We make dispensing valves and syringe controllers and sell them through dealers. Their customers lay beads and dots of adhesive by hand, and ask us for a benchtop dispensing robot to do it.

1. Three straight axes: 300 x 300 mm across the work and 100 mm up and down.
2. It carries 10 kg of work and fixture, and a 5 kg tool. Top speed is 600 mm/s across and 320 mm/s vertically. It returns to a taught point within 0.1 mm.
3. At least 140 mm is free between work surface and tool mount with the tool raised.
4. It stands on a 600 mm deep bench, leads excluded, and is at most 550 mm wide and 700 mm high. Two people lift it: 40 kg at most.
5. Our tool holders bolt to an upright face by pairs of threads: M4 at 15 and 30 mm, M5 at 50 mm. Fixtures use M4 threads on a 40 mm grid.
6. Sockets: 9-way D-sub for pendant and for computer, 25-way D-sub for signals, round 16 mm for dispenser and guard switch, IEC C14 for mains.
7. Mains is 100 to 240 V, with at most 150 W averaged over a cycle.
8. Emergency stop and guard switch each act through two independent channels on drives and dispensing. The tool must not drop when power fails.
9. Falling drips stay off the guides, and a 12 mm finger stays off belts and wheels.
10. A dealer can take out the electronics without stripping an axis or turning the machine over.
11. We build 400 a year at a works cost of €2,800, with €30,000 for all tooling. We are a machine and sheet-metal shop. Two fitters assemble with hand tools, and have no alignment gauges.

---

**What the loads ask**

The tool weighs 49 N. I assume that its weight hangs 40 mm ahead of the tool mount, and so 154 mm ahead of the bridge's web. That tips the bridge with 49 x 0.154 = 7.5 N m. The head's own weight, 43 N at an estimated 37 mm, adds 1.6, which makes 9.1 N m. The table carries 98 N. These forces are small, so stiffness and acceleration decide the sizes more than strength does.

**The table moves, the bridge stands still**

The bridge could travel over a fixed table. It would then drag beam, columns, head and tool, which I estimate at 5 + 3.8 + 4.4 + 5 = 18.2 kg, and it would want a guide and a belt on each side. A moving table with its load is about 11.5 kg on one guide and one belt. The same 70 N gives it 6.1 m/s² against 3.8. The price is depth: a 150 mm table with 300 mm of travel sweeps 450 mm, which the bench allows.

The width follows from the head's travel. Carriage 68, travel 300, two buffers on posts 60 and 7 to spare make 435 mm between the columns. Two 25 mm columns bring that to 485.

**Belts on all three axes**

A ball screw of 10 mm lead would turn at 3,600 rpm for 600 mm/s, where a 24 V stepper has little torque left. A 20-tooth pulley on a 3 mm pitch belt moves 60 mm a turn, so 600 rpm is enough. It also costs less than a screw and its end bearings.

X and Y share one motor type of 1.5 N m. At the pitch radius of 9.55 mm it holds 157 N, and I estimate 70 N at top speed. Each belt run is set to 35 N, because the motor's shaft bears 75 N. At rest that loads the shaft with 70 N. Ramps, kept within 70 N of thrust, add to this for moments, near the motor up to 35 + 70 + 35 = 140 N. The shaft needs a stronger bearing or an outer support for that, and the life of the motor's bearings is to be tested. The loaded head, about 9.4 kg, then gains 70 / 9.4 = 7.4 m/s².

There are no encoders, which serves the price. One magnetic cycle of the motor is 1.2 mm of travel, so 10 N of friction shifts the rest point by 1.2 / 6.28 x 10 / 157 = 0.012 mm.

**A vertical axis that would fall**

A screw fine enough to hold itself, say of 4 mm lead, would need 4,800 rpm for 320 mm/s. The belt runs back freely, so this motor has a spring-applied brake of 1 N m, or 105 N at the belt.

Slide and tool weigh 56 N. The 0.9 N m motor gives an estimated 65 N at speed, which alone would leave 9 N to accelerate upwards. Two extension springs lift with 23 N at the top of the stroke and 52 N at the bottom, so at least 32 N is left. What the brake has to hold is 33 N downwards with a full tool, or 45 N upwards with none. With both springs broken it would be 56 N, still about half of what the brake holds.

**A bridge that does not nod**

The beam is an aluminium H section, 114 mm high and 107 deep. Two size-12 rails sit 55 mm apart on its web with the belt between them, and the motor lies behind the web. The tipping moment becomes 9.1 / 0.109 = 83 N along each flange. Bent over the full span, a flange yields 83 x 435³ / (48 x 69,000 x 510,000) = 0.004 mm. A flat plate would have to take this as plain twist.

Sideways, the columns bend about their thin direction. Clamped at both ends over 258 mm, they give 70 x 258³ / (24 x 69,000 x 110,000) = 0.007 mm.

**A frame inside the housing**

A load-bearing sheet housing would need its faces machined after welding. Instead, two side bars of 16 x 78 mm and three cross bars of 20 x 36 carry everything, and a steel shell hangs over them. At the belt adjuster's notch a cross bar is 25 mm high, and the table's load stresses it below 5 MPa. The 8 mm bed spans at most 175 mm between bars and sags 0.03 mm, not counting the steel rail on it.

**Square without gauges**

Ten dowels set the machine: two under the bed, two at each column's foot and two in each end of the beam. The column pads have bosses that reach through slots in the shell, so the columns clamp metal to metal with no sheet in the joint. The pads' seats are masked from their paint. The rails lie against milled shoulders, but for the beam's upper one, which takes its line from the carriage.

**Drips and fingers**

A 128 mm wide cover roofs the table's guide. The saddle dives under both of its skirts and rises outside them. The slots under the skirts are 9.5 mm high, and a rib 15 mm high stands between slot and belt. The beam's front strip leaves the same 9.5 mm above and below it.

Behind the slide the head is open from below by 33 mm, which would put the lower belt wheel within a finger's reach. A flat stainless shield, screwed under the back plate, leaves less than 11 mm. The widest gap is on the left, where the slide's sensor flag comes down past the shield with 2 mm to spare.

**Cables through a tight bend**

The chain to the head has its ends 86.5 mm apart in height. A 5 mm motor cable rated at ten diameters would need a 100 mm loop. Three single cores of 2.5 mm and one signal cable of 3.2 mm fit a chain of 28 mm radius. Midway along a link the radius is 26.2 mm, which is 10.5 and 8.2 diameters against ratings of 10 and 7.5.

**Electronics as a drawer**

Supply, main board and three drive boards sit on one tray behind the rear panel. The leads have loops, so everything is connected while the tray stands 245 mm out. Two force-guided relays in series, one to each stop channel, feed the drives and the dispensing output. The first channel also feeds the brake. The enclosed supply gives 24 V at 8.4 A, or 202 W, against an estimated 195 W while all axes speed up. That is too close for an estimate: the peak must be measured, and the supply enlarged if need be.

**What 400 a year pays for**

Seven extrusion dies make the columns, beam, front strip, bed, saddle, head plate and slide. Most of these have ribs, channels or hollows that would be slow to mill from solid. Seats, ends, openings and holes are machined. Covers are laser-cut and bent, with no press tools. The front panel has a sloping face, a recess and eight openings for controls and sockets, so it takes the one injection mould, in ABS without slides. Short blocks and carriages are milled from 6061 bar. Rails, motors, pulleys, belts, chain, switches and supply are bought.

**Order of assembly**

The bars are screwed together, and the bed comes on with its rail, motor and belt. Shell, front panel, floor and feet follow, then saddle, cover and table. The left column goes on, then the beam with its drive, then the right column. The head module is built aside and held by four side screws. Chain, controller and covers come last.

**Check against the brief**

- Travel 300 x 300 x 100: met, with at least 3 mm to the buffers at every end.
- Loads of 10 and 5 kg: to be tested. The sums above cover beam, columns, frame and bed, but not the guides and their screws, which must be worked out before release.
- 600 and 320 mm/s: the revs suit the motors; thrust at speed is to be tested.
- Return within 0.1 mm: to be tested. A lost step goes unnoticed until the next homing. Unless the thrust in reserve rules that out, encoders must be added.
- Free height: met, 158 mm against 140.
- Size: met. It is 486 mm wide over the hole plugs, 517 deep over the guard plug and 592 high, against 550, 600 and 700.
- Mass: met, 35 kg against 40.
- Tool and fixture threads, sockets: met, with M4 at 15 and 30 mm, M5 at 50 and all six sockets; the table has 20 M4 threads 40 mm apart.
- Mains: the supply takes 85 to 264 V against 100 to 240, met. The 150 W average is an estimate, to be tested.
- Two-channel stop: provided, to be tested.
- No drop on power failure: met at rest, 105 N against 56 N even with broken springs. The fall while the brake closes isn't shown, and has to be worked out from its closing time.
- Drips: met for falling drops. The cover's 128 mm roof a 60 mm guide, the beam's top reaches 9 mm past its blocks, and the hood covers the third axis. The beam's slots stay open to splashes.
- Fingers: met. The gaps are 9.5 mm at table and beam, and less than 11 mm under the head, against a 12 mm finger.
- Electronics: met. The tray comes out at the rear, though on a bench against a wall the robot must be pulled out or turned round. Two small boards that join cables sit in beam and head, behind screwed covers.
- Fitting without gauges: provided by dowels and shoulders; squareness is to be worked out from their tolerances.
- Works cost and tooling: not costed. A priced parts list and tool quotes must show €2,800 and €30,000. Belts, open-loop motors, extrusions, bent sheet and a single mould serve them.

design.py (build123d, millimetres) builds the pieces and their assembly, and ends with product, the parts list, where each made piece names the folder of its shop programs. Its other words: bodies: what moves as one, the first standing still; joins: how the copies of a body hold; joints: a tree, each at 0 in the pose drawn; stops: copies that meet at the end of a range; loops: pins that close a linkage; couples: gears, screws, belts and cables; springs: their two ends; cables: drawn only; order: each copy with the way it comes from, and how far; show: about six seconds of the product at work; carries: the load of its use; yearly: how many are made in a year; spec: the ratings, loads, sizes and flows of such a product; drives: what moves each axis; tools: tool points with their payload. Part 1 of 4:

FILE: design.py
"""Three-axis benchtop dispensing robot, 300 x 300 x 100 mm.

Large pieces are drawn about the origin of their unit (base, table, bridge, head), small ones about their own.
"""

import math
from collections import namedtuple
from functools import cache

from build123d import *


# ---------------------------------------------------------------- holes, openings and places

UP, DOWN, LEFT, RIGHT, FRONT, BACK = (0, 0, 1), (0, 0, -1), (-1, 0, 0), (1, 0, 0), (0, -1, 0), (0, 1, 0)
SIDES = (-1, 1)
PITCH = {3: 0.5, 4: 0.7, 5: 0.8, 6: 1.0}
CLEARANCE = {3: 3.4, 4: 4.5, 5: 5.5, 6: 6.6}
COUNTERBORE = {3: 6.2, 4: 7.8, 5: 9.5, 6: 11}
CAP_HEAD = {3: (5.5, 3, 2.5), 4: (7, 4, 3), 5: (8.5, 5, 4), 6: (10, 6, 5)}  # ISO 4762: across, high, key
BUTTON_HEAD = {3: (5.7, 1.65, 2), 4: (7.6, 2.2, 2.5)}  # ISO 7380
SERRATED = {3: (6, 0.4), 4: (8, 0.5)}  # DIN 6798 J lock washers, captive on the screws of covers and panels: across, thick
NUT = {3: (5.5, 2.4), 4: (7, 3.2), 6: (10, 3)}  # across flats, high
CLINCH = {3: (4.2, 6.3, 1.5), 4: (5.4, 7.9, 2)}  # self-clinching nuts: shank, across, high
FLAT_HEAD_D = 5.6  # ISO 7046 M3
DRILL_POINT = 0.3  # of the diameter
LEAD_IN = 0.3
STOCK_PLAY = 0.05
PIN_D, PIN_L, PIN_OUT, DOWEL_FIT = 6, 24, 6.5, 0.02  # the dowels of bed and columns

Bore = namedtuple("Bore", "kind d depth blind head sink", defaults=(False, 0, 0))
Opening = namedtuple("Opening", "u v w h r")


def plain(d, depth):
    return Bore("drill", d, depth)


def clear(m, depth, sink=0):
    """A clearance hole for a metric screw, counterbored sink deep."""
    return Bore("drill", CLEARANCE[m], depth, False, COUNTERBORE[m] if sink else 0, sink)


def countersunk(depth):
    return Bore("countersink", CLEARANCE[3], depth, False, FLAT_HEAD_D)


def tapped(m, depth, blind=False):
    return Bore("tap", m, depth, blind)


def reamed(d, depth, blind=False):
    return Bore("ream", d, depth, blind)


def pin_seat(sunk, d=PIN_D):
    """A blind hole that a dowel is pressed into, sunk deep."""
    return reamed(d - DOWEL_FIT, sunk + 0.5, True)


def pin_way(depth, d=PIN_D):
    """A hole that slides over a dowel."""
    return reamed(d + DOWEL_FIT, depth)


def pilot(bore):
    """Diameter and depth of the drill that goes before a tap or reamer."""
    if bore.kind == "tap":
        return round(bore.d - PITCH[bore.d], 1), bore.depth + 2 * PITCH[bore.d]
    return round(bore.d - 0.2, 1), bore.depth + 0.5


def disc(u, v, d):
    return Opening(u, v, d, d, d / 2)


def between(u0, u1, v0, v1, r):
    return Opening((u0 + u1) / 2, (v0 + v1) / 2, u1 - u0, v1 - v0, r)


def frame(origin, x_dir, z_dir):
    return Plane(origin, x_dir, z_dir).location


def carried(place, points):
    return [tuple(round(v, 4) for v in (place * Pos(*p)).position) for p in points]


def moved(points, way, by):
    return [tuple(a + by * b for a, b in zip(p, way)) for p in points]


def spots(points, facing, lift=0):
    """Places on a face that looks along facing, lift above it."""
    return [Plane(p, z_dir=facing).location for p in moved(points, facing, lift)]


# ---------------------------------------------------------------- axes and pose

XY_TRAVEL, Z_TRAVEL = 300, 100
OVERTRAVEL = 3  # at least, to the bumpers; guides and belt locks have 10 more behind them
HEAD_X, TABLE_Y = -15, 3
TABLE_MID = 26  # the table's centre at mid-stroke

# ---------------------------------------------------------------- the belt drive of every axis
# Origin on the motor's face, z along its shaft

MOTOR_SIZE, MOTOR_FLANGE, MOTOR_LONG, MOTOR_SHORT = 57, 5, 76.4, 53.5
MOTOR_HOLES, MOTOR_PILOT, SHAFT_D, SHAFT_L, SHAFT_FLAT = 47.14, 38.1, 8, 21, 3.5  # NEMA 23
MOTOR_SCREWS = [(a * MOTOR_HOLES / 2, b * MOTOR_HOLES / 2, 0) for a in SIDES for b in SIDES]
BRAKE_D, BRAKE_L = 54, 30  # on the back of the short motor
PILOT_BORE = MOTOR_PILOT + STOCK_PLAY
WEB_T = 8  # every plate that carries a motor
TEETH, BELT_PITCH, BELT_W, BELT_T, BELT_Z = 20, 3, 9, 1.27, 10.5  # 3GT, good for 180 N; set to 35 N a run, for the motor's shaft bears 75 N
LEAD = TEETH * BELT_PITCH
PULLEY_R, PULLEY_FLANGE, PULLEY_HUB, PULLEY_GAP, SET_SCREW_Z = 9.17, 22, 18, 4, 7
TREAD, FLANGES, IDLER_RIB_D = (10, 20), (9, 21), 11  # of pulley and idler alike
BEARING_BORE, BEARING_D, BEARING_W, BEARING_Z = 5, 13, 4, (9.5, 15.3)  # 695
BEARING_SEAT = BEARING_D - 0.01  # K7
AXLE_SEAT, AXLE_FIT, AXLE_GRIP, AXLE_COLLAR, AXLE_SHOULDER = 8, 0.04, 7.5, 10, 7
CLIP_GROOVE, CLIP_T = (4.8, 0.7), 0.6  # across, wide; DIN 471 for a shaft of 5
CLIP_Z = BEARING_Z[1] + BEARING_W
LONG_BELT, SHORT_BELT = 810, 474
LONG_SPAN, SHORT_SPAN = ((length - LEAD) / 2 for length in (LONG_BELT, SHORT_BELT))
MOTOR_FROM_MID = 180

# The belt lock: a toothed anchor inside the loop, and a clamp that two screws draw onto the belt's back until its heel seats
CLAMP_L, CLAMP_Z, CLAMP_FLOOR, CLAMP_T, CLAMP_SQUEEZE, ANCHOR_W = 24, (9, 24.4), 24.5, 2.5, 0.1, 11
CLAMP_FACE = PULLEY_R + BELT_T - CLAMP_SQUEEZE
CLAMP_BACK = CLAMP_FACE + CLAMP_T
CLAMP_SHIFT = MOTOR_FROM_MID - LONG_SPAN / 2  # midway between the wheels at mid-stroke
ANCHOR_GROOVE_W, ANCHOR_GROOVE_DEPTH = 2, 1.2
ANCHOR_GROOVES = [k * BELT_PITCH for k in range(-3, 4)]
CLAMP_SCREWS = [(s * 4.5, CLAMP_BACK, 21.3) for s in SIDES]
ANCHOR_SCREWS = [(s * 8.5, 3, CLAMP_FLOOR) for s in SIDES]
CLAMP_HOLES = [(CLAMP_SCREWS, BACK, countersunk(CLAMP_BACK - PULLEY_R))]
ANCHOR_HOLES = [(moved(CLAMP_SCREWS, FRONT, CLAMP_BACK - PULLEY_R), BACK, tapped(3, ANCHOR_W)), (ANCHOR_SCREWS, UP, tapped(3, 11, True))]

# The adjuster and its jack block lie behind the plate; their origin is on the idler's axis
ADJUSTER_T = 10
SLACKEN, TIGHTEN = 6, 2  # the way of an adjuster or of the Z motor base; the belt slips over a flange after 4.7
BELT_PLAY, PLAY_SHIFT = SLACKEN + TIGHTEN, (SLACKEN - TIGHTEN) / 2
ADJUSTER = between(-26, 8, -13, 13, 2)
ADJUSTER_SCREWS = [(-12, s * 8.5, 0) for s in SIDES]
ADJUSTER_SLOTS = [Opening(x + PLAY_SHIFT, y, CLEARANCE[4] + BELT_PLAY, CLEARANCE[4], CLEARANCE[4] / 2) for x, y, _ in ADJUSTER_SCREWS]
ADJUSTER_HOLES = [([(0, 0, 0)], UP, reamed(AXLE_SEAT, ADJUSTER_T))]
AXLE_SLOT_W = AXLE_COLLAR + 1
WASHER = (4.3, 8, 0, 0.5)  # ISO 7092, under screws in slots
JACK_BLOCK = between(-44, -34, -12, 12, 2)
JACK_BLOCK_SCREWS = [(JACK_BLOCK.u, s * 7.5, 0) for s in SIDES]
JACK_SCREW_L = 25
JACK_SCREW = [(ADJUSTER.u - ADJUSTER.w / 2 - JACK_SCREW_L, 0, -ADJUSTER_T / 2)]
JACK_BLOCK_HOLES = [
    (JACK_BLOCK_SCREWS, UP, clear(3, ADJUSTER_T)),
    ([(JACK_BLOCK.u - JACK_BLOCK.w / 2, 0, -ADJUSTER_T / 2)], LEFT, tapped(4, JACK_BLOCK.w)),
]

BUMPER_D, BUMPER_L, LONG_BUMPER_L, BUMPER_STUD, BUMPER_POST_L = 15, 15, 20, 6, 15
SENSOR_W, SENSOR_T, SENSOR_H, SENSOR_SLOT, SENSOR_BASE, SENSOR_TAIL = 13.4, 6, 12, 5, 3, 11
SENSOR_SCREWS = [(7.5, s * 4, 0) for s in SIDES]
LEAD_HOLE_D, LEAD_LOOP = 10, 5  # a sensor's plug, 9 across corners, passes the plate; a slit bush then goes round its lead
FLAG_T, FLAG_FOOT, FLAG_W = 0.91, 18.5, 10
HOME_FLAG, Z_FLAG_SIZE = (28, 9, 7), (22, 29, 5.5)  # long, high, depth of the vane, which cuts the beam just under the fork's tips
FLAG_SCREWS = [(0, -y, 0) for y in (7.5, 14.5)]

# Linear ball guides: rail width, height, length, hole pitch and rows, screw, its seat; block width, length, top, underside, screws, their depth
Guide = namedtuple("Guide", "w h length pitch rows m seat block_w block_l top under block_holes thread")
X_GUIDE = Guide(12, 8, 370, 25, (0,), 3, 3.5, 27, 45.4, 13, 3, (20, 20), 3.5)  # MGN12H
Y_GUIDE = Guide(42, 9.5, 425, 40, (-11.5, 11.5), 4, 5, 60, 54.8, 16, 3.4, (20, 45), 4.2)  # MGW15C
Z_GUIDE = Guide(15, 10, 185, 40, (0,), 3, 5.5, 32, 58.8, 16, 4, (25, 25), 4)  # MGN15H
SHOULDER_W, SHOULDER_H = 2.5, 2  # the datum edge beside a rail


def rail_holes(guide, every=1):
    count = int(guide.length // guide.pitch) + 1
    return [((k - (count - 1) / 2) * guide.pitch, y, 0) for k in range(0, count, every) for y in guide.rows]


def block_holes(guide):
    return [(a * guide.block_holes[0] / 2, b * guide.block_holes[1] / 2, guide.top) for a in SIDES for b in SIDES]


# ---------------------------------------------------------------- base

SPAN = 435  # between the columns
BASE_W, BASE_FRONT, BASE_BACK, BASE_UNDER, BASE_TOP = 425, -207, 250, 17, 117
SHELL_T, SHOULDER_R = 1.9, 20
INNER_W, DECK = BASE_W - 2 * SHELL_T, BASE_TOP - SHELL_T
FLOOR_TOP = BASE_UNDER + SHELL_T
PANEL_T, PANEL_GAP = 1.52, 0.3  # rear panel
PANEL_Y = BASE_BACK - PANEL_T
FOOT_D, FOOT_TIP_D, FOOT_FLOOR = 22, 20, 5
FEET = [(s * 201.5, y, BASE_UNDER) for s in SIDES for y in (-168, 187)]

COLUMN_T, COLUMN_DEPTH, COLUMN_Y, COLUMN_TOP, CAP_T = 25, 110, 190, 462, 1.9
FOOT_ROW, FOOT_Z = 40, (29, 90)
COLUMN_FEET = [(COLUMN_Y + s * FOOT_ROW, z) for s in SIDES for z in FOOT_Z]
COLUMN_PINS = [(COLUMN_Y + s * FOOT_ROW, sum(FOOT_Z) / 2) for s in SIDES]  # through the pad into the frame
LOWER_CABLE_WAY = between(187, 207, 50, 84, 5)  # from the base into the left column
UPPER_CABLE_WAY = between(187, 207, 362, 425, 5)  # from the column into the beam

# The frame: two sides and three cross bars
FRAME_W = 420  # the shell clears it by 0.6 a side
SIDE_T, SIDE_H, SIDE_FRONT, SIDE_GROOVE, SIDE_SINK, SIDE_BEVEL = 16, 78, -200, 2, 5.3, 1.5
CROSS_W, CROSS_H, CROSS_Y = 20, 36, (-175, 0, 166)
CROSS_L = FRAME_W - 2 * (SIDE_T - SIDE_GROOVE)
BED_UNDER = DECK - WEB_T
CROSS_SCREW_Z = (78, 90)
SIDE_X = (FRAME_W - SIDE_T) / 2
FLOOR_SCREWS = [(s * SIDE_X, y, BASE_UNDER) for s in SIDES for y in (-192, -60, 80, 212)]
PANEL_SCREWS = [(s * SIDE_X, BASE_BACK, z) for s in SIDES for z in (42, 76)]
FLOOR_VENTS = [Opening(k * 14, -120, 5, 60, 2.5) for k in range(-10, 11)]
FLOOR_STUD, FRAME_EARTH = (130, -20, BASE_UNDER), (FRAME_W / 2 - SIDE_T, -40, 40)
FLOOR_HOLES = [(FLOOR_SCREWS, DOWN, clear(4, SHELL_T)), (FEET, DOWN, clear(5, SHELL_T)), ([FLOOR_STUD], DOWN, plain(4, SHELL_T))]

# A column's pad: x = 0 is its outer face, y = 0 the middle. Two bosses reach through the shell, so that the column stands on bare metal
PAD_T, PAD_FLANGE, PAD_TOP = (SPAN - FRAME_W) / 2, 4.5, 102
PAD = between(-COLUMN_DEPTH / 2, COLUMN_DEPTH / 2, BASE_UNDER, PAD_TOP, 2)
PAD_BOSS_W, PAD_BOSS_Z, PAD_PLAY = 16, (24, 95), 0.6
PAD_BOSSES = [between(s * FOOT_ROW - PAD_BOSS_W / 2, s * FOOT_ROW + PAD_BOSS_W / 2, *PAD_BOSS_Z, 0) for s in SIDES]
PAD_WINDOW = LOWER_CABLE_WAY._replace(u=0, w=34)
PAD_HOLES = [([(PAD_T, y - COLUMN_Y, z) for y, z in points], RIGHT, bore) for points, bore in ((COLUMN_FEET, clear(6, PAD_T)), (COLUMN_PINS, pin_way(PAD_T)))]
SHELL_SLOTS = [Opening(COLUMN_Y + u, v, w + 2 * PAD_PLAY, h + 2 * PAD_PLAY, 1) for u, v, w, h, _ in PAD_BOSSES]


def side_holes(side):
    """Hole table of a frame side, whose outer face is x = 0."""
    own = lambda points: moved([p for p in points if p[0] * side > 0], RIGHT, -side * FRAME_W / 2)
    return [
        ([(0, y, z) for y in CROSS_Y for z in CROSS_SCREW_Z], (side, 0, 0), clear(5, SIDE_T, SIDE_SINK)),
        ([(0, y, z) for y, z in COLUMN_FEET], (side, 0, 0), tapped(6, SIDE_T)),
        ([(0, y, z) for y, z in COLUMN_PINS], (side, 0, 0), pin_seat(PIN_L - PAD_T - PIN_OUT)),
        (moved(own(FLOOR_SCREWS), UP, SHELL_T), DOWN, tapped(4, 10, True)),
        (moved(own(FEET), UP, SHELL_T), DOWN, tapped(5, 11, True)),
        (moved(own(PANEL_SCREWS), FRONT, PANEL_T), BACK, tapped(4, 10, True)),
        *([([(0, *FRAME_EARTH[1:])], RIGHT, tapped(4, SIDE_T))] if side > 0 else []),
    ]


# ---------------------------------------------------------------- nose and controls

NOSE_W, NOSE_DEPTH, NOSE_TOP, NOSE_CREASE, NOSE_LEAN = 410, 43, 114, 54, 32
NOSE_CORNER_R, NOSE_EDGE_R, NOSE_CREASE_R, NOSE_WALL, NOSE_DRAFT = 18, 9, 14, 3, 1
NOSE_SOLE_R, NOSE_ROOT_R = 1.5, 0.8
RECESS, RECESS_DEPTH, RECESS_DRAFT = between(27, 178, 28, 51, 2), 12, 5
NOSE_BOSS_X, NOSE_BOSS_Z = 138, (64, 96)
NOSE_BOSSES = [(s * NOSE_BOSS_X, 0, z) for s in SIDES for z in NOSE_BOSS_Z] + [(0, 0, 32)]
BOSS_D, INSERT_D, INSERT_L = 9, 5, 6
SOCKET_X, SOCKET_Z = (71, 136), 40
DE9_SCREWS, DB25_SCREWS, DSUB_H, DSUB_FLANGE_T, DSUB_TAIL, JACK_POST_H = 25, 47, 12.5, 1, 10, 5  # IEC 60807-3
LABEL, LABEL_T = Opening(6.5, 40, 39, 25, 1), 0.2
CONTROL_ROW = 42  # up the slope from the crease
CONTROL_X = {"lamp": -5, "purge": 21, "selector": 51, "rocker": 81.5, "start": 114, "stop": 162.5}
SWITCH_D, LAMP_D = 16, 6  # IEC 60947-5-1 for the 16 mm switches
SELECTOR_BODY, ROCKER_BODY = (18.4, 22, 28), (13, 19, 18)
CONTROL_DEPTH = {"lamp": 14, "purge": 26, "selector": SELECTOR_BODY[2], "rocker": ROCKER_BODY[2], "start": 26, "stop": 28}
CONTROL_HOLES = [
    disc(CONTROL_X["lamp"], 0, LAMP_D + 0.2),
    *[disc(CONTROL_X[name], 0, SWITCH_D + 0.2) for name in ("purge", "start", "stop")],
    Opening(CONTROL_X["selector"], 0, SELECTOR_BODY[0] + 0.2, SELECTOR_BODY[1] + 0.2, 0.3),
    Opening(CONTROL_X["rocker"], 0, ROCKER_BODY[0] + 0.2, ROCKER_BODY[1] + 0.2, 0.3),
]
NOSE = Pos(0, BASE_FRONT, 0)
SLOPE = Pos(0, -NOSE_DEPTH, NOSE_CREASE) * Rot(90 - NOSE_LEAN, 0, 0) * Pos(0, CONTROL_ROW, 0)
CONTROL = {name: NOSE * SLOPE * Pos(x, 0, 0) for name, x in CONTROL_X.items()}
FRONT_SOCKETS = [NOSE * frame((x, RECESS_DEPTH - NOSE_DEPTH, SOCKET_Z), RIGHT, FRONT) for x in SOCKET_X]


def dsub_openings(u, v, screws):
    return [Opening(u, v, screws - 5.8, 11.2, 1.5), *[disc(u + s * screws / 2, v, 3.2) for s in SIDES]]


WALL_OPENINGS = [between(-16, 128, 58, 98, 4), between(148, 180, 58, 98, 4), between(52, 156, 29, 51, 4)]
WALL_STUD = (-100, 0, 50)
WALL_HOLES = [(NOSE_BOSSES, FRONT, clear(4, SHELL_T)), ([WALL_STUD], FRONT, plain(4, SHELL_T))]

# ---------------------------------------------------------------- Y axis

BED_X, BED_Y, BED_SINK = (-60, 72), (-204, 248), 4.2
Y_DRIVE = frame((43.5, TABLE_MID + MOTOR_FROM_MID, BED_UNDER), FRONT, UP)
Y_IDLER = Y_DRIVE * Pos(LONG_SPAN, 0, 0)
GUARD_X, GUARD_H = (55.2, 57.2), 15  # a rib of the bed, between the belt and the slot under the cover's skirt
BELT_NOTCH_W = 20  # in the rib, beside the pulley and the slackened idler: the belt goes over their flanges here
BELT_NOTCHES = [[y + s * BELT_NOTCH_W / 2 for s in SIDES] for y in (Y_IDLER.position.Y + SLACKEN, Y_DRIVE.position.Y)]
BLOCK_SHIFT = -2.5  # of rail and blocks, against the table
Y_RAIL = frame((0, TABLE_MID + BLOCK_SHIFT, DECK), BACK, UP)
Y_RAIL_ENDS = [Y_RAIL.position.Y + s * Y_GUIDE.length / 2 for s in SIDES]
Y_RAIL_SCREWS = carried(Y_RAIL, rail_holes(Y_GUIDE, 2))
BED_SCREW_X, BED_PIN_X = (-50, 64), -38
BED_SCREWS = [(x, y, DECK) for x in BED_SCREW_X for y in CROSS_Y]
BED_PINS = [(BED_PIN_X, y, BED_UNDER) for y in CROSS_Y[::2]]
Y_SENSOR = frame((-49, 195, DECK), BACK, UP)
Y_LEAD_HOLE = carried(Y_SENSOR, [(28, 0, 0)])
SHELL_OPENINGS = [between(-26, 62, -191, 238, 4), between(-57, -41, 190, 231, 2)]  # under the Y cover

COVER_W, COVER_Y, COVER_SKIRT, COVER_T = 128, (-204, 250), 126.5, 1.9
SUPPORT_W, SUPPORT_T, SUPPORT_H, SUPPORT_SINK, SUPPORT_Y = 123, 11, 27, 5, (-198, 244.5)
SUPPORT = Opening(0, SUPPORT_H / 2, SUPPORT_W, SUPPORT_H, 2)
SUPPORT_RELIEF, SUPPORT_RELIEF_DEPTH = between(-32, 32, -4, 16, 3.5), 2.4  # room for a block while the bumper is squashed
COVER_TOP = BASE_TOP + SUPPORT_H + COVER_T
COVER_SCREW_X, SUPPORT_SCREW_X = 40.5, 53
Y_BUMPER_AT = (46, 17)  # on the supports' inner faces
Y_BUMPERS = [(s * Y_BUMPER_AT[0], y - s * SUPPORT_T / 2, BASE_TOP + Y_BUMPER_AT[1]) for s, y in zip(SIDES, SUPPORT_Y)]
COVER_SCREWS = [(s * COVER_SCREW_X, y, COVER_TOP) for s in SIDES for y in SUPPORT_Y]
SUPPORT_SCREWS = [(s * SUPPORT_SCREW_X, y, DECK) for s in SIDES for y in SUPPORT_Y]
COVER_HOLES = [(COVER_SCREWS, UP, countersunk(COVER_T))]
SUPPORT_HOLES = [
    ([(s * COVER_SCREW_X, 0, SUPPORT_H) for s in SIDES], UP, tapped(3, 8, True)),
    ([(s * SUPPORT_SCREW_X, 0, SUPPORT_H) for s in SIDES], UP, clear(4, SUPPORT_H, SUPPORT_SINK)),
    ([(Y_BUMPER_AT[0], -SUPPORT_T / 2, Y_BUMPER_AT[1])], FRONT, tapped(4, 7.2, True)),
]

# The table's origin is on top of its blocks
TABLE = Pos(0, TABLE_Y, DECK + Y_GUIDE.top)
SADDLE_L, SADDLE_T, SADDLE_H, SADDLE_SINK = 90, 8, 18, 4
SADDLE_WEB, SADDLE_CHEEK, SADDLE_FLOOR, SADDLE_BEVEL = (58, 61.3), (65.5, 76), (-10.5, -5.6), 4
SADDLE_PAD = (Y_GUIDE.block_w / 2, CLAMP_FLOOR - WEB_T - Y_GUIDE.top)  # carries the belt anchor
Y_BLOCKS = [frame((0, BLOCK_SHIFT + s * 27.5, -Y_GUIDE.top), BACK, UP) for s in SIDES]
Y_BLOCK_SCREWS = [p for place in Y_BLOCKS for p in carried(place, block_holes(Y_GUIDE))]
Y_CLAMP = frame((Y_DRIVE.position.X, CLAMP_SHIFT, -Y_GUIDE.top - WEB_T), BACK, UP)
Y_FLAG = frame((Y_SENSOR.position.X, 17, 0), FRONT, DOWN)
TABLE_PLATE, TABLE_T, TABLE_SINK, TABLE_GRID = Opening(0, 0, 190, 150, 3), 10, 4.4, 40
TABLE_SCREWS = [(a * 70.5, b * 35, SADDLE_H) for a in SIDES for b in SIDES]
TABLE_HOLES = [
    (moved(TABLE_SCREWS, UP, TABLE_T), UP, clear(4, TABLE_T, TABLE_SINK)),
    ([((i - 2) * TABLE_GRID, (j - 1.5) * TABLE_GRID, SADDLE_H + TABLE_T) for i in range(5) for j in range(4)], UP, tapped(4, TABLE_T)),
]
Y_CLAMP_SCREWS = moved(carried(Y_CLAMP, ANCHOR_SCREWS), UP, SADDLE_T - SADDLE_PAD[1])
SADDLE_HOLES = [
    (moved(Y_BLOCK_SCREWS, UP, SADDLE_T), UP, clear(4, SADDLE_T, SADDLE_SINK)),
    (Y_CLAMP_SCREWS, UP, clear(3, SADDLE_T - SADDLE_PAD[1], SADDLE_SINK)),
    (moved(carried(Y_FLAG, FLAG_SCREWS), UP, SADDLE_T), UP, tapped(3, SADDLE_T)),
    (TABLE_SCREWS, UP, tapped(4, 12, True)),
]

BED_PILOT, BED_PULLEY_WAY = (disc(Y_DRIVE.position.X, Y_DRIVE.position.Y, d) for d in (PILOT_BORE, PULLEY_FLANGE + 1))
BED_PILOT_DEPTH = 2.5
BED_SLOT = Opening(Y_IDLER.position.X, Y_IDLER.position.Y + PLAY_SHIFT, AXLE_SLOT_W, AXLE_SLOT_W + BELT_PLAY, AXLE_SLOT_W / 2)
BED_PIN_SLOT = Opening(*BED_PINS[0][:2], PIN_D + STOCK_PLAY, PIN_D + 3, (PIN_D + STOCK_PLAY) / 2)  # the front dowel only holds sideways
BED_HOLES = [
    (BED_SCREWS, UP, clear(4, WEB_T, BED_SINK)),
    (moved(BED_PINS[1:], UP, WEB_T), UP, pin_way(WEB_T)),
    (Y_RAIL_SCREWS + SUPPORT_SCREWS, UP, tapped(4, WEB_T)),
    (carried(Y_SENSOR, SENSOR_SCREWS), UP, tapped(3, WEB_T)),
    (Y_LEAD_HOLE, UP, plain(LEAD_HOLE_D, WEB_T)),
    (carried(Y_DRIVE, MOTOR_SCREWS) + carried(Y_IDLER, ADJUSTER_SCREWS), DOWN, tapped(4, WEB_T)),
    (carried(Y_IDLER, JACK_BLOCK_SCREWS), DOWN, tapped(3, WEB_T)),
]
CROSS_NOTCH, CROSS_NOTCH_DEPTH = [Y_IDLER.position.X + s * (ADJUSTER.h / 2 + 1.5) for s in SIDES], ADJUSTER_T + 1  # for the belt adjuster
CROSS_HOLES = [
    ([(x, 0, BED_UNDER) for x in BED_SCREW_X], UP, tapped(4, 10, True)),
    ([(BED_PIN_X, 0, BED_UNDER)], UP, pin_seat(PIN_L - PIN_OUT)),
    ([(s * NOSE_BOSS_X, CROSS_W / 2, NOSE_BOSS_Z[1]) for s in SIDES], BACK, plain(12, CROSS_W)),
    *[([(s * CROSS_L / 2, 0, z) for z in CROSS_SCREW_Z], (s, 0, 0), tapped(5, 13, True)) for s in SIDES],
]
SHELL_HOLES = [(moved(SUPPORT_SCREWS, UP, SHELL_T), UP, clear(4, SHELL_T))]

# ---------------------------------------------------------------- bridge: origin on the front of the beam's web, at its middle

BEAM_Y, BEAM_Z = 158, 400
BRIDGE = Pos(0, BEAM_Y, BEAM_Z)
BEAM_H, BEAM_FRONT, BEAM_BACK, FLANGE_T, BEAM_LIP, BEAM_EDGE_R = 114, -22, 85, 5, 50, 4
BEAM_PORTS, PORT_BOSS_R = ((-14, 52), (21.5, 50)), 5
BEAM_PIN_PORT, BEAM_PIN_D, BEAM_PIN_L, PIN_BOSS = (40, 50), 4, 16, 12  # a dowel lies 1.5 diameters inside its boss
REAR_LIP = (6, 13)  # deep, high
BEAM_ENDS = [(y, s * z) for y, z in BEAM_PORTS for s in SIDES]
BEAM_PINS = [(BEAM_PIN_PORT[0], s * BEAM_PIN_PORT[1]) for s in SIDES]
STRIP_H, STRIP_T, STRIP_L, STRIP_SCREW_Z, STRIP_GROOVE = 81, 2, SPAN - 1, 23.5, 0.4
STRIP_POST_L, BOARD_POST_L, POST_THREAD = -BEAM_FRONT - STRIP_T, 8, 6
STRIP_POSTS = [(a * 211.5, 0, b * STRIP_SCREW_Z) for a in SIDES for b in SIDES]
STRIP_HOLES = [(moved(STRIP_POSTS, BACK, BEAM_FRONT), FRONT, clear(3, STRIP_T))]
STRIP_LABEL = between(-49, 26, -20, 20, 1)
REAR_COVER_T = 1.52
REAR_COVER_SCREWS = [(x, BEAM_BACK, s * 48) for x in (-165, 0, 165) for s in SIDES]
REAR_COVER_HOLES = [(moved(REAR_COVER_SCREWS, BACK, REAR_COVER_T), BACK, clear(3, REAR_COVER_T))]

X_DRIVE = frame((MOTOR_FROM_MID, WEB_T, 0), LEFT, FRONT)
X_IDLER = X_DRIVE * Pos(LONG_SPAN, 0, 0)
X_RAIL_Z = 27.5
X_RAILS = [frame((0, 0, s * X_RAIL_Z), RIGHT, FRONT) for s in SIDES]
X_RAIL_SCREWS = [p for place in X_RAILS for p in carried(place, rail_holes(X_GUIDE, 2))]
X_SENSOR = frame((-201, 0, 39), RIGHT, FRONT)  # beyond the blocks' way
X_LEAD_HOLE, X_VENT, X_VENT_D = [(-137, 0, 41)], [(196, 0, 35.5)], 16
CABLE_CLIP, CABLE_CLIP_AT = (8, 5.5, 5), (-150, 0, 44.2)  # holds the sensor's lead above the upper block

CARRIAGE_L, CARRIAGE_T, CARRIAGE_SINK = 68, 6, 3.2
CARRIAGE_ARM, CARRIAGE_LUG, CARRIAGE_RELIEF = (41.3, 46), (-35, -23.5, 51.3), 14
CARRIAGE_FACE = -X_GUIDE.top - CARRIAGE_T
X_BLOCK_SCREWS = [p for place in X_RAILS for p in carried(place, block_holes(X_GUIDE))]
X_CLAMP = frame((CLAMP_SHIFT, WEB_T, 0), LEFT, FRONT)
X_CLAMP_SCREWS = [(x, CARRIAGE_FACE, z) for x, _, z in carried(X_CLAMP, ANCHOR_SCREWS)]
CARRIAGE_FLOOR, CARRIAGE_POCKET = -14, between(CLAMP_SHIFT - 14.5, CLAMP_SHIFT + 14.5, -CARRIAGE_RELIEF, 3, 3.5)  # clear the wheels, and take the belt lock
DRIVER_PORTS, DRIVER_PORT_D = [(HEAD_X + x, y, -BEAM_H / 2) for x, y, _ in carried(X_CLAMP, CLAMP_SCREWS)], 7  # under the clamp's screws
X_FLAG = frame(((FLAG_W - CARRIAGE_L) / 2, -X_GUIDE.top, X_SENSOR.position.Z), LEFT, BACK)
LUG_PORTS = [((CARRIAGE_LUG[0] + CARRIAGE_LUG[1]) / 2, s * (CARRIAGE_ARM[0] + CARRIAGE_LUG[2]) / 2) for s in SIDES]
CARRIAGE_HOLES = [
    (moved(X_BLOCK_SCREWS, FRONT, CARRIAGE_T), FRONT, clear(3, CARRIAGE_T, CARRIAGE_SINK)),
    (X_CLAMP_SCREWS, FRONT, countersunk(WEB_T - CLAMP_FLOOR - CARRIAGE_FACE)),
    (moved(carried(X_FLAG, FLAG_SCREWS), FRONT, CARRIAGE_T), FRONT, tapped(3, CARRIAGE_T)),
    *[([(s * CARRIAGE_L / 2, y, z) for y, z in LUG_PORTS], (s, 0, 0), tapped(4, 13, True)) for s in SIDES],
]
X_BUMPER_AT = (BEAM_Y - 11.5, BEAM_Z - 37)  # on the columns' inner faces, behind the strip

# Columns: x = 0 is the inner face, y = 0 the middle
COLUMN_INNER_WALL, COLUMN_WALL, COLUMN_R = 7, 3.5, 2
COLUMN_VOIDS = ((-51.5, -31.5), (-18.5, 18.5), (31.5, 51.5))
T_SLOT_Y, T_SLOT_MOUTH, T_SLOT_ROOM = 25, (2, 4.4), (3.5, 7.4)  # deep, wide; for DIN 562 M4 nuts
COLUMN_SCREWS = [(y - COLUMN_Y, z) for y, z in COLUMN_FEET] + [(BEAM_Y + y - COLUMN_Y, BEAM_Z + z) for y, z in BEAM_ENDS]
COLUMN_Z = (BASE_UNDER + CAP_T, COLUMN_TOP - CAP_T)
CAP_SCREWS = [(0, s * 27) for s in SIDES]
CAP_HOLES = [([(x, y, CAP_T) for x, y in CAP_SCREWS], UP, countersunk(CAP_T))]
PLUG_D, PLUG_T, PLUG_LEG, PLUG_BARB = 13, 0.6, 4, 0.4


def column_holes(side):
    return [
        ([(side * COLUMN_T, y, z) for y, z in COLUMN_SCREWS], (side, 0, 0), clear(6, COLUMN_T, COLUMN_T - COLUMN_INNER_WALL)),
        *[([(side * COLUMN_T / 2, y, z) for _, y in CAP_SCREWS], (0, 0, s), tapped(3, 8, True)) for s, z in zip(SIDES, COLUMN_Z)],
        ([(0, y - COLUMN_Y, z) for y, z in COLUMN_PINS], (-side, 0, 0), pin_way(COLUMN_INNER_WALL)),
        ([(0, BEAM_Y + y - COLUMN_Y, BEAM_Z + z) for y, z in BEAM_PINS], (-side, 0, 0), pin_way(COLUMN_INNER_WALL, BEAM_PIN_D)),
        ([(0, X_BUMPER_AT[0] - COLUMN_Y, X_BUMPER_AT[1])], (-side, 0, 0), tapped(4, COLUMN_INNER_WALL)),
    ]


# ---------------------------------------------------------------- drag chain

LINK_PITCH, LINK_H, LINK_W, LINK_ROOM, LINK_BAR_T, LINK_PIN, LINK_PLAY = 20, 15, 27, 20, 2, 5, 0.2
CHAIN_R = 28  # the tightest bend, through the pins
LINK_BEND = math.degrees(2 * math.asin(LINK_PITCH / 2 / CHAIN_R))  # degrees that a link folds up to its stop; it also stops when straight
CHAIN_Y, CHAIN_START_X, CHAIN_FOOT_L, CHAIN_END_L = 228.5, -172, 38, 32
CHAIN_HEADINGS = [0, 0, 0, 0, 0, 2, 2, 2, 3, 3, 3, 4, 5, 6, 39, 77, 115, 148, 165, 166, 172, 174, 179, 180]  # the last is the end on the head


def chain_pins(headings):
    pins = [(CHAIN_START_X, BEAM_Z + BEAM_H / 2 + LINK_H / 2)]
    for angle in map(math.radians, headings[:-1]):
        pins.append((pins[-1][0] + LINK_PITCH * math.cos(angle), pins[-1][1] + LINK_PITCH * math.sin(angle)))
    return pins


CHAIN_PINS = chain_pins(CHAIN_HEADINGS)
LINKS = [Location((x, CHAIN_Y, z), (0, -angle, 0)) for (x, z), angle in zip(CHAIN_PINS, CHAIN_HEADINGS[:-1])]
CHAIN_FOOT, CHAIN_END = (Pos(x, CHAIN_Y, z) for x, z in (CHAIN_PINS[0], CHAIN_PINS[-1]))
CHAIN_FOOT_SCREWS = [(-12.5, s * 6, -LINK_H / 2) for s in SIDES]
CHAIN_END_SCREWS = [(-21, s * 6, -LINK_H / 2) for s in SIDES]
MOTOR_CABLE, SENSOR_CABLE, SIGNAL_CABLE = 5, 2.5, 3.2  # the last has five cores, for the head's sensor and brake
PHASE_CORE, LANE_PITCH, TIED_PITCH = 2.5, 4, 3  # a single core for each phase of the Z motor; apart in chain and plugs, and where they are tied
CHAIN_CABLES = [((k - 1.5) * LANE_PITCH, d) for k, d in enumerate((SIGNAL_CABLE, *[PHASE_CORE] * 3))]  # lane and diameter
GRIP_L, GRIP_X = 4, (-10.5, -12)  # the grips in foot and end
CHAIN_SLOT = Opening(CHAIN_START_X - 28, CHAIN_Y - BEAM_Y, 18, 15, 4)

# ---------------------------------------------------------------- boards

BOARD_T, BOARD_HOLE, STANDOFF_D, STANDOFF_L = 1.6, 3.2, 4.2, 8
MAIN_BOARD, DRIVE_BOARD, TRANSFER_BOARD = Opening(0, 0, 120, 200, 2), Opening(0, 0, 60, 70, 2), Opening(0, 0, 56, 32, 2)
MAIN_MOUNTS = [(s * 55, y, 0) for s in SIDES for y in (-95, 0, 95)]
DRIVE_MOUNTS = [(a * 25.5, b * 30.5, 0) for a in SIDES for b in SIDES]
TRANSFER_MOUNTS = [(s * 23, 0, 0) for s in SIDES]
MAIN_SOCKETS = {
    "lamp": (-44, -93), "purge": (-36, -93), "selector": (-21, -93), "rocker": (-6, -93), "start": (2, -93), "stop": (12, -93),
    "pendant": (26, -93), "serial": (38, -93), "supply": (49, -78), "Y power": (49, -64), "X power": (49, -52), "Z power": (49, -40),
    "Y control": (52, -16), "X control": (52, 16), "Z control": (52, 60), "Y home": (52, 80), "X home": (-44, 78), "Z home": (-32, 78),
    "io": (-22, 91), "dispenser": (14, 92), "guard": (28, 92), "fan": (41, 92),
}
DRIVE_SOCKETS = {"power": (-12, -28), "control": (-25, 19), "motor": (10, -28)}
TRANSFER_SOCKETS = {"motor": (-9, 7), "motor in": (9, 7), "home": (-9, -9), "home in": (11, -9), "brake": (22, -9)}
X_TRANSFER = frame((-95, WEB_T + BOARD_POST_L, -24), LEFT, BACK)
X_BOARD_POSTS = moved(carried(X_TRANSFER, TRANSFER_MOUNTS), FRONT, BOARD_POST_L)

BEAM_PILOT = disc(MOTOR_FROM_MID, 0, PILOT_BORE)
BEAM_SLOT = Opening(X_IDLER.position.X + PLAY_SHIFT, X_IDLER.position.Z, AXLE_SLOT_W + BELT_PLAY, AXLE_SLOT_W, AXLE_SLOT_W / 2)
BEAM_HOLES = [
    (X_RAIL_SCREWS + STRIP_POSTS + carried(X_SENSOR, SENSOR_SCREWS), FRONT, tapped(3, WEB_T)),
    (moved(X_BOARD_POSTS + carried(X_IDLER, JACK_BLOCK_SCREWS), FRONT, WEB_T), FRONT, tapped(3, WEB_T)),
    (moved(carried(X_DRIVE, MOTOR_SCREWS) + carried(X_IDLER, ADJUSTER_SCREWS), FRONT, WEB_T), FRONT, tapped(4, WEB_T)),
    (X_LEAD_HOLE, FRONT, plain(LEAD_HOLE_D, WEB_T)),
    (X_VENT, FRONT, plain(X_VENT_D, WEB_T)),
    (DRIVER_PORTS, DOWN, plain(DRIVER_PORT_D, 2 * PORT_BOSS_R)),
    (carried(BRIDGE.inverse() * CHAIN_FOOT, CHAIN_FOOT_SCREWS), UP, tapped(3, FLANGE_T)),
    (REAR_COVER_SCREWS, BACK, tapped(3, REAR_LIP[0])),
    *[([(s * SPAN / 2, y, z) for y, z in BEAM_ENDS], (s, 0, 0), tapped(6, 15, True)) for s in SIDES],
    *[([(s * SPAN / 2, y, z) for y, z in BEAM_PINS], (s, 0, 0), pin_seat(BEAM_PIN_L - PIN_OUT, BEAM_PIN_D)) for s in SIDES],
]

# ---------------------------------------------------------------- head: origin on the front of the back plate, level with the cover's lower edge

HEAD = Pos(HEAD_X, BEAM_Y + CARRIAGE_LUG[0] - WEB_T, 336)
CARRIAGE = BRIDGE * Pos(HEAD_X, 0, 0)
HOOD_W, HOOD_H, HOOD_FRONT, HOOD_BACK, HOOD_REACH, HOOD_STEP, HOOD_T, HOOD_R = 88, 256, -63, 18, 93, 160, 1.21, 5
WELD_GAP = 0.2
HOOD_SCREWS = [(8.5, z) for z in (26.5, 207)]
HOOD_HOLES = [([(s * HOOD_W / 2, y, z) for y, z in HOOD_SCREWS], (s, 0, 0), clear(3, HOOD_T)) for s in SIDES]
LID_W, LID_HEM, LID_SLOT = HOOD_W - 2 * HOOD_T, 164.5, between(-37, -19, 150, 224, 4)  # the slot passes the cables

PLATE_W, PLATE_H, PLATE_POSTS, PLATE_SINK = 85, Z_GUIDE.length, 229, 4.2  # the coated hood clears it by 0.44 in all
PLATE_BACK = WEB_T + CARRIAGE_LUG[1] - CARRIAGE_LUG[0]
PLATE_GAP = CARRIAGE_L + STOCK_PLAY
MOTOR_WINDOW = between(-PLATE_GAP / 2, PLATE_GAP / 2, PLATE_H, PLATE_POSTS + 20, 7)
RIB_X, RIB_H = -17.5, 18
Z_RAIL = frame((RIB_X, -RIB_H, PLATE_H / 2), UP, FRONT)
Z_RAIL_SCREWS = carried(Z_RAIL, rail_holes(Z_GUIDE))
Z_DRIVE = frame((4, 0, 221), DOWN, FRONT)
Z_IDLER = Z_DRIVE * Pos(SHORT_SPAN, 0, 0)
Z_SENSOR = frame((-35, 0, 102), UP, FRONT)
Z_LEAD_HOLE = carried(Z_SENSOR, [(72, 0, 0)])
Z_LEAD_WAY = disc(*Z_LEAD_HOLE[0][::2], LEAD_HOLE_D)
SIDE_SCREWS = [p[1:] for p in carried(HEAD.inverse() * CARRIAGE, [(0, y, z) for y, z in LUG_PORTS])]

MOTOR_BASE = between(-42, 42, 193, 249, 2)
EAR_W, EAR_DEPTH, EAR_Z = 8, 12, (PLATE_POSTS + SLACKEN, 243)
POST_X = (MOTOR_BASE.w - EAR_W) / 2
LOCK_SCREWS = [(s * POST_X, 0, z) for s in SIDES for z in (200, 222)]
LOCK_SLOTS = [Opening(x, z + PLAY_SHIFT, CLEARANCE[4], CLEARANCE[4] + BELT_PLAY, CLEARANCE[4] / 2) for x, _, z in LOCK_SCREWS]
LIFT_SCREWS = [(s * POST_X, EAR_DEPTH / 2, PLATE_POSTS) for s in SIDES]
MOTOR_BASE_PILOT = disc(Z_DRIVE.position.X, Z_DRIVE.position.Z, PILOT_BORE)

SPRING_X, SPRING_Y, SPRING_Z, SPRING_D, SPRING_WIRE, SPRING_FREE, SPRING_COILS = 25, -51.5, (20, 233), 9, 1, 156, 140
POST_D, POST_SEAT, POST_FIT, POST_GRIP, POST_NECK, POST_GROOVE, POST_TIP = 7, 5, 0.03, 7.5, 4, 2, 3
SPRING_POSTS = [(s * SPRING_X, -WEB_T, SPRING_Z[1]) for s in SIDES]
MOTOR_BASE_HOLES = [
    (moved(carried(Z_DRIVE, MOTOR_SCREWS), FRONT, WEB_T), FRONT, tapped(4, WEB_T)),
    (SPRING_POSTS, FRONT, reamed(POST_SEAT, WEB_T)),
    ([(x, y, EAR_Z[1]) for x, y, _ in LIFT_SCREWS], UP, tapped(4, EAR_Z[1] - EAR_Z[0])),
]

SLIDE_W, SLIDE_T, SLIDE_Z, SLIDE_SINK = 69, 12, (-8.5, 175), (5.8, 10.5)
SLIDE = between(-SLIDE_W / 2, SLIDE_W / 2, *SLIDE_Z, 0)
SLIDE_BACK = -RIB_H - Z_GUIDE.top
SLIDE_FACE, SLIDE_MID = SLIDE_BACK - SLIDE_T, SLIDE_BACK - SLIDE_T / 2
Z_BLOCK = frame((RIB_X, -RIB_H, 143), UP, FRONT)
Z_BLOCK_SCREWS = moved(carried(Z_BLOCK, block_holes(Z_GUIDE)), FRONT, SLIDE_T)
Z_CLAMP = frame((Z_DRIVE.position.X, 0, 160), DOWN, FRONT)

SLIDE_PAD, SLIDE_PAD_Z = (2, 13), Z_CLAMP.position.Z - CLAMP_L / 2  # carries the belt anchor
Z_CLAMP_SCREWS = [(x, SLIDE_FACE, z) for x, _, z in carried(Z_CLAMP, ANCHOR_SCREWS)]
Z_FLAG = frame((Z_SENSOR.position.X, SLIDE_BACK, 100), DOWN, BACK)
DOG_D, DOG_L = 6, 40  # a hardened pin that meets the bumpers
DOG = (SLIDE_W / 2 - 1.5 * DOG_D, SLIDE_FACE, 142)
STOP_X, STOP_BLOCK, STOP_BLOCK_H = 26.5, Opening(0, 0, 16, 18, 2), 19  # clear of the belt clamp
STOP_BLOCK_SEAT, STOP_BLOCK_SCREWS = [(STOP_BLOCK.w / 2, 0, STOP_BLOCK_H - BUMPER_D / 2)], [(0, s * 5.5, 0) for s in SIDES]
STOP_BLOCK_HOLES = [(moved(STOP_BLOCK_SCREWS, UP, STOP_BLOCK_H), UP, clear(4, STOP_BLOCK_H)), (STOP_BLOCK_SEAT, RIGHT, tapped(4, 8, True))]
Z_STOPS = [frame((STOP_X, 0, DOG[2] + z + s * (OVERTRAVEL + BUMPER_L + (DOG_D + STOP_BLOCK.w) / 2)), (0, 0, -s), FRONT) for s, z in zip(SIDES, (-Z_TRAVEL, 0))]
Z_STOP_SCREWS = [p for place in Z_STOPS for p in carried(place, STOP_BLOCK_SCREWS)]
SPRING_PINS = [(s * SPRING_X, SLIDE_FACE, SPRING_Z[0]) for s in SIDES]
APRON_T, APRON_Y, APRON_Z = 0.91, (-57.5, -35), (-5.5, 105)
APRON_SCREWS = [(SLIDE_MID, z) for z in (-1, 80)]
APRON_HOLES = [([(s * (SLIDE_W / 2 + APRON_T), y, z) for y, z in APRON_SCREWS], (s, 0, 0), clear(3, APRON_T)) for s in SIDES]

# The wheel shield keeps fingers from the lower belt wheel. The flag passes on its left, and a notch clears the rail's end
SHIELD, SHIELD_T = between(-32.5, 42, -29, WEB_T, 1), 0.91
SHIELD_NOTCH = between(RIB_X - 8.5, RIB_X + 8.5, -40, 1 - RIB_H, 1)
SHIELD_SCREWS = [(x, WEB_T / 2, 0) for x in (-26, 36)]
SHIELD_HOLES = [(moved(SHIELD_SCREWS, DOWN, SHIELD_T), DOWN, clear(3, SHIELD_T))]

TOOL_PLATE, TOOL_T, TOOL_SINK = between(-42, 42, -71, -33, 3), 10, 5.3
TOOL_FRONT, TOOL_Z = TOOL_PLATE.v - TOOL_PLATE.h / 2, SLIDE_Z[0] - TOOL_T / 2
TOOL_SCREWS = [(s * 20, SLIDE_MID, SLIDE_Z[0]) for s in SIDES]
TOOL_DOWELS, DOWEL_D, DOWEL_L = [(s * 8, SLIDE_MID, SLIDE_Z[0]) for s in SIDES], 4, 12
TOOL_HOLES = [
    (moved(TOOL_SCREWS, DOWN, TOOL_T), DOWN, clear(5, TOOL_T, TOOL_SINK)),
    (moved(TOOL_DOWELS, DOWN, TOOL_T), DOWN, reamed(DOWEL_D + DOWEL_FIT, TOOL_T)),
    ([(s * x, TOOL_FRONT, TOOL_Z) for s in SIDES for x in (7.5, 15)], FRONT, tapped(4, 10, True)),
    ([(s * 25, TOOL_FRONT, TOOL_Z) for s in SIDES], FRONT, tapped(5, 12, True)),
]
SLIDE_HOLES = [
    (Z_BLOCK_SCREWS, FRONT, clear(3, SLIDE_T, SLIDE_SINK[0])),
    (Z_CLAMP_SCREWS, FRONT, clear(3, -CLAMP_FLOOR - SLIDE_FACE, SLIDE_SINK[1])),
    (moved(carried(Z_FLAG, FLAG_SCREWS), FRONT, SLIDE_T), FRONT, tapped(3, SLIDE_T)),
    (SPRING_PINS, FRONT, reamed(POST_SEAT, SLIDE_T)),
    ([DOG], FRONT, reamed(DOG_D - DOWEL_FIT, SLIDE_T)),
    (TOOL_SCREWS, DOWN, tapped(5, 13, True)),
    (TOOL_DOWELS, DOWN, reamed(DOWEL_D - DOWEL_FIT, DOWEL_L / 2 + 1, True)),
    *[([(s * SLIDE_W / 2, y, z) for y, z in APRON_SCREWS], (s, 0, 0), tapped(3, 6, True)) for s in SIDES],
]

# The chain bracket closes the overhang from below and rises behind it
BRACKET_T, BRACKET_FOOT, BRACKET_FLOOR, BRACKET_WALL, BRACKET_TIP = 3.42, 136, HOOD_STEP, 95, 127
BRACKET_NECK, BRACKET_W, BRACKET_WIDE, BRACKET_ARM = (-26, 33), 84, (22, 88), (-15, 9)
BRACKET_SCREWS = [(x, WEB_T, 147) for x in (-4, 24)]
SHELF_SCREWS = carried(HEAD.inverse() * CHAIN_END, CHAIN_END_SCREWS)
SHELF_TOP = SHELF_SCREWS[0][2]
Z_TRANSFER = frame((-25, 58, BRACKET_FLOOR + STANDOFF_L), BACK, UP)  # left of the brake
Z_STANDOFFS = moved(carried(Z_TRANSFER, TRANSFER_MOUNTS), DOWN, STANDOFF_L)
BRACKET_HOLES = [
    (BRACKET_SCREWS, FRONT, clear(4, BRACKET_T)),
    (Z_STANDOFFS, DOWN, plain(STANDOFF_D, BRACKET_T)),
    (SHELF_SCREWS, UP, plain(CLINCH[3][0], BRACKET_T)),
]
Z_SENSOR_SCREWS = sorted(carried(Z_SENSOR, SENSOR_SCREWS))
PLATE_HOLES = [
    (Z_RAIL_SCREWS, FRONT, tapped(3, 8, True)),
    (Z_SENSOR_SCREWS[:1], FRONT, tapped(3, 6, True)),
    (Z_SENSOR_SCREWS[1:], FRONT, tapped(3, WEB_T)),
    (SHIELD_SCREWS, DOWN, tapped(3, 6, True)),
    (Z_STOP_SCREWS + moved(BRACKET_SCREWS, FRONT, WEB_T), FRONT, tapped(4, WEB_T)),
    (LOCK_SCREWS, FRONT, tapped(4, 10, True)),
    (carried(Z_IDLER, [(0, 0, 0)]), FRONT, reamed(AXLE_SEAT, WEB_T)),
    *[([(s * PLATE_W / 2, y, z) for y, z in SIDE_SCREWS], (s, 0, 0), clear(4, (PLATE_W - PLATE_GAP) / 2, PLATE_SINK)) for s in SIDES],
    *[([(s * PLATE_W / 2, y, z) for y, z in HOOD_SCREWS], (s, 0, 0), tapped(3, 5.6, True)) for s in SIDES],
]

# ---------------------------------------------------------------- controller: it is plugged while it stands out at the rear

TRAY_T, TRAY_W, TRAY_FRONT, TRAY_TOP, TRAY_LIP, TRAY_LEGS = 1.21, 378, 4, 29, 45, 240
TRAY_UNDER = TRAY_TOP - TRAY_T
BOARD_Z = TRAY_UNDER + STANDOFF_L
MAIN = Pos(-120, 120, BOARD_Z)
DRIVES = {axis: Pos(-23, y, BOARD_Z) for axis, y in zip("YXZ", (48, 121, 194))}
BOARD_MOUNTS = carried(MAIN, MAIN_MOUNTS) + [p for place in DRIVES.values() for p in carried(place, DRIVE_MOUNTS)]
SUPPLY_SIZE, SUPPLY_STEP, SUPPLY_TERMINAL_TOP, TERMINAL_PITCH = (97, 159, 30), 14, 20, 9.5
SUPPLY = Pos(132, 122, TRAY_TOP)
SUPPLY_SCREWS = [(0, s * 39, 0) for s in SIDES]
TERMINALS = {name: ((3 - k) * TERMINAL_PITCH, (SUPPLY_SIZE[1] - SUPPLY_STEP) / 2, SUPPLY_TERMINAL_TOP) for k, name in enumerate(("L", "N", "PE", "-V2", "-V", "+V", "+V2"))}
TRAY_STUD, STUD_L = (100, 226, TRAY_UNDER), 12
TRAY_SCREWS = [(x, PANEL_Y, 38) for x in (-160, 40, 165)]
TRAY_HOLES = [
    (moved(BOARD_MOUNTS, DOWN, STANDOFF_L), DOWN, plain(STANDOFF_D, TRAY_T)),
    (carried(SUPPLY, SUPPLY_SCREWS), UP, clear(3, TRAY_T)),
    ([TRAY_STUD], DOWN, plain(4, TRAY_T)),
    (TRAY_SCREWS, BACK, plain(CLINCH[4][0], TRAY_T)),
]
FAN_SIZE, FAN_T, FAN_HOLES, FAN_AT = 60, 15, 50, (-23, 76)
INLET_AT, INLET_BODY, INLET_SCREW_PITCH = (135, 78), (47, 27.5, 24), 40
PANEL_STUD = (88, BASE_BACK, INLET_AT[1])
IO_AT, ROUND_D, ROUND_AT = (-142, 88), 16, {"dispenser": (-100, 88), "guard": (-72, 88)}
FAN_SCREWS = [(FAN_AT[0] + a * FAN_HOLES / 2, BASE_BACK, FAN_AT[1] + b * FAN_HOLES / 2) for a in SIDES for b in SIDES]
INLET_SCREWS = [(INLET_AT[0], BASE_BACK, INLET_AT[1] + s * INLET_SCREW_PITCH / 2) for s in SIDES]
PANEL_OPENINGS = [
    *[Opening(FAN_AT[0], FAN_AT[1] + k * 7, 2 * round(math.sqrt(28**2 - (7 * k) ** 2) - 1), 4.5, 2.25) for k in range(-3, 4)],
    Opening(*INLET_AT, INLET_BODY[0] + 0.5, INLET_BODY[1] + 0.5, 1),
    *dsub_openings(*IO_AT, DB25_SCREWS),
    *[disc(*at, ROUND_D + 0.2) for at in ROUND_AT.values()],
]
PANEL_HOLES = [
    (PANEL_SCREWS + moved(TRAY_SCREWS, BACK, PANEL_T) + FAN_SCREWS, BACK, clear(4, PANEL_T)),
    (INLET_SCREWS, BACK, clear(3, PANEL_T)),
    ([PANEL_STUD], BACK, plain(4, PANEL_T)),
]
INLET, IO_SOCKET, DISPENSER_SOCKET, GUARD_SOCKET = (frame((x, BASE_BACK, z), LEFT, BACK) for x, z in (INLET_AT, IO_AT, *ROUND_AT.values()))
FAN = frame((FAN_AT[0], PANEL_Y, FAN_AT[1]), RIGHT, FRONT)


# ================================================================ features


def prism(sketch, axis, start, end, mode=Mode.ADD):
    """Extrudes a sketch along x (drawn in y, z), along y (in x, z) or along z (in x, y)."""
    plane, way = {"x": (Plane.YZ.offset(start), RIGHT), "y": (Plane.XZ.offset(-start), BACK), "z": (Plane.XY.offset(start), UP)}[axis]
    extrude(plane * sketch, amount=end - start, dir=way, mode=mode)


def block(x0, x1, y0, y1, z0, z1, mode=Mode.ADD):
    with Locations(((x0 + x1) / 2, (y0 + y1) / 2, (z0 + z1) / 2)):
        Box(abs(x1 - x0), abs(y1 - y0), abs(z1 - z0), mode=mode)


def rod(d, z0, z1, mode=Mode.ADD):
    with Locations((0, 0, (z0 + z1) / 2)):
        Cylinder(d / 2, abs(z1 - z0), mode=mode)


def outline(*corners):
    with BuildSketch() as sketch:
        Polygon(*corners, align=None)
    return sketch.sketch


def turned(*profile, mode=Mode.ADD):
    """Revolves corners (radius, z) about z."""
    revolve(Plane.XZ * outline(*profile), axis=Axis.Z, mode=mode)


def hexagon(flats):
    with BuildSketch() as sketch:
        RegularPolygon(flats / 2, 6, major_radius=False)
    return sketch.sketch


def shapes(*openings):
    """Circles, slots and rounded rectangles."""
    with BuildSketch() as sketch:
        for u, v, w, h, r in openings:
            with Locations((u, v)):
                if w == h == 2 * r:
                    Circle(r)
                elif min(w, h) == 2 * r:
                    SlotOverall(max(w, h), 2 * r, rotation=0 if w > h else 90)
                else:
                    RectangleRounded(w, h, r)
    return sketch.sketch


def arch(width, bottom, top, radius):
    with BuildSketch() as sketch:
        with Locations((0, (bottom + top) / 2)):
            Rectangle(width, top - bottom)
        fillet(sketch.vertices().group_by(Axis.Y)[-1], radius)
    return sketch.sketch


def folded(t, inside_r, *middle):
    """The section of a bent sheet, from the corners of its middle line."""
    with BuildSketch() as sketch:
        with BuildLine():
            FilletPolyline(*middle, radius=inside_r + t / 2)
        trace(line_width=t)
    return sketch.sketch


@cache
def cutter(bore):
    """The room of one hole, from z = 0 down."""
    r, bottom = bore.d / 2, -bore.depth
    if bore.sink:
        mouth = [(bore.head / 2, 0), (bore.head / 2, -bore.sink), (r, -bore.sink)]
    elif bore.head:
        mouth = [(bore.head / 2, 0), (r, r - bore.head / 2)]
    else:
        mouth = [(r + LEAD_IN, 0), (r, -LEAD_IN)] if bore.kind == "ream" else [(r, 0)]
    floor = [(0, bottom)]
    if bore.blind:
        d, depth = pilot(bore)
        floor = [(d / 2, bottom), (d / 2, -depth), (0, -depth - DRILL_POINT * d)]
    with BuildPart() as room:
        turned((0, 0), *mouth, (r, bottom), *floor)
    return room.part


def drill(table):
    """Cuts a hole table: rows of points, the way their face looks, and the bore."""
    for points, facing, bore in table:
        room = cutter(bore)
        with Locations(*spots(points, facing)):
            add(room, mode=Mode.SUBTRACT)


def motor_seat(place, depth=WEB_T):
    """The bore for a motor's pilot, with a lead-in."""
    r = PILOT_BORE / 2
    with BuildPart() as room:
        turned((0, 0), (r + LEAD_IN, 0), (r, LEAD_IN), (r, depth), (0, depth))
    with Locations(place):
        add(room.part, mode=Mode.SUBTRACT)


# ================================================================ base


def make_shell():
    with BuildPart() as shell:
        prism(arch(BASE_W, BASE_UNDER, BASE_TOP, SHOULDER_R), "y", BASE_FRONT, BASE_BACK)
        prism(arch(INNER_W, BASE_UNDER, DECK, SHOULDER_R - SHELL_T), "y", BASE_FRONT, BASE_BACK, Mode.SUBTRACT)
        prism(shapes(*SHELL_OPENINGS), "z", DECK, BASE_TOP, Mode.SUBTRACT)
        prism(shapes(LOWER_CABLE_WAY), "x", -BASE_W / 2, -INNER_W / 2, Mode.SUBTRACT)
        prism(shapes(*SHELL_SLOTS), "x", -BASE_W / 2, BASE_W / 2, Mode.SUBTRACT)
        drill(SHELL_HOLES)
    return shell.part


def make_front_wall():
    with BuildPart() as wall:
        prism(arch(INNER_W, BASE_UNDER, DECK, SHOULDER_R - SHELL_T), "y", 0, SHELL_T)
        prism(shapes(*WALL_OPENINGS), "y", 0, SHELL_T, Mode.SUBTRACT)
        drill(WALL_HOLES)
    return wall.part


def make_bottom_plate():
    half = INNER_W / 2 - PANEL_GAP
    with BuildPart() as plate:
        prism(shapes(between(-half, half, BASE_FRONT + SHELL_T + PANEL_GAP, BASE_BACK, 2)), "z", BASE_UNDER, FLOOR_TOP)
        prism(shapes(*FLOOR_VENTS), "z", BASE_UNDER, FLOOR_TOP, Mode.SUBTRACT)
        drill(FLOOR_HOLES)
    return plate.part
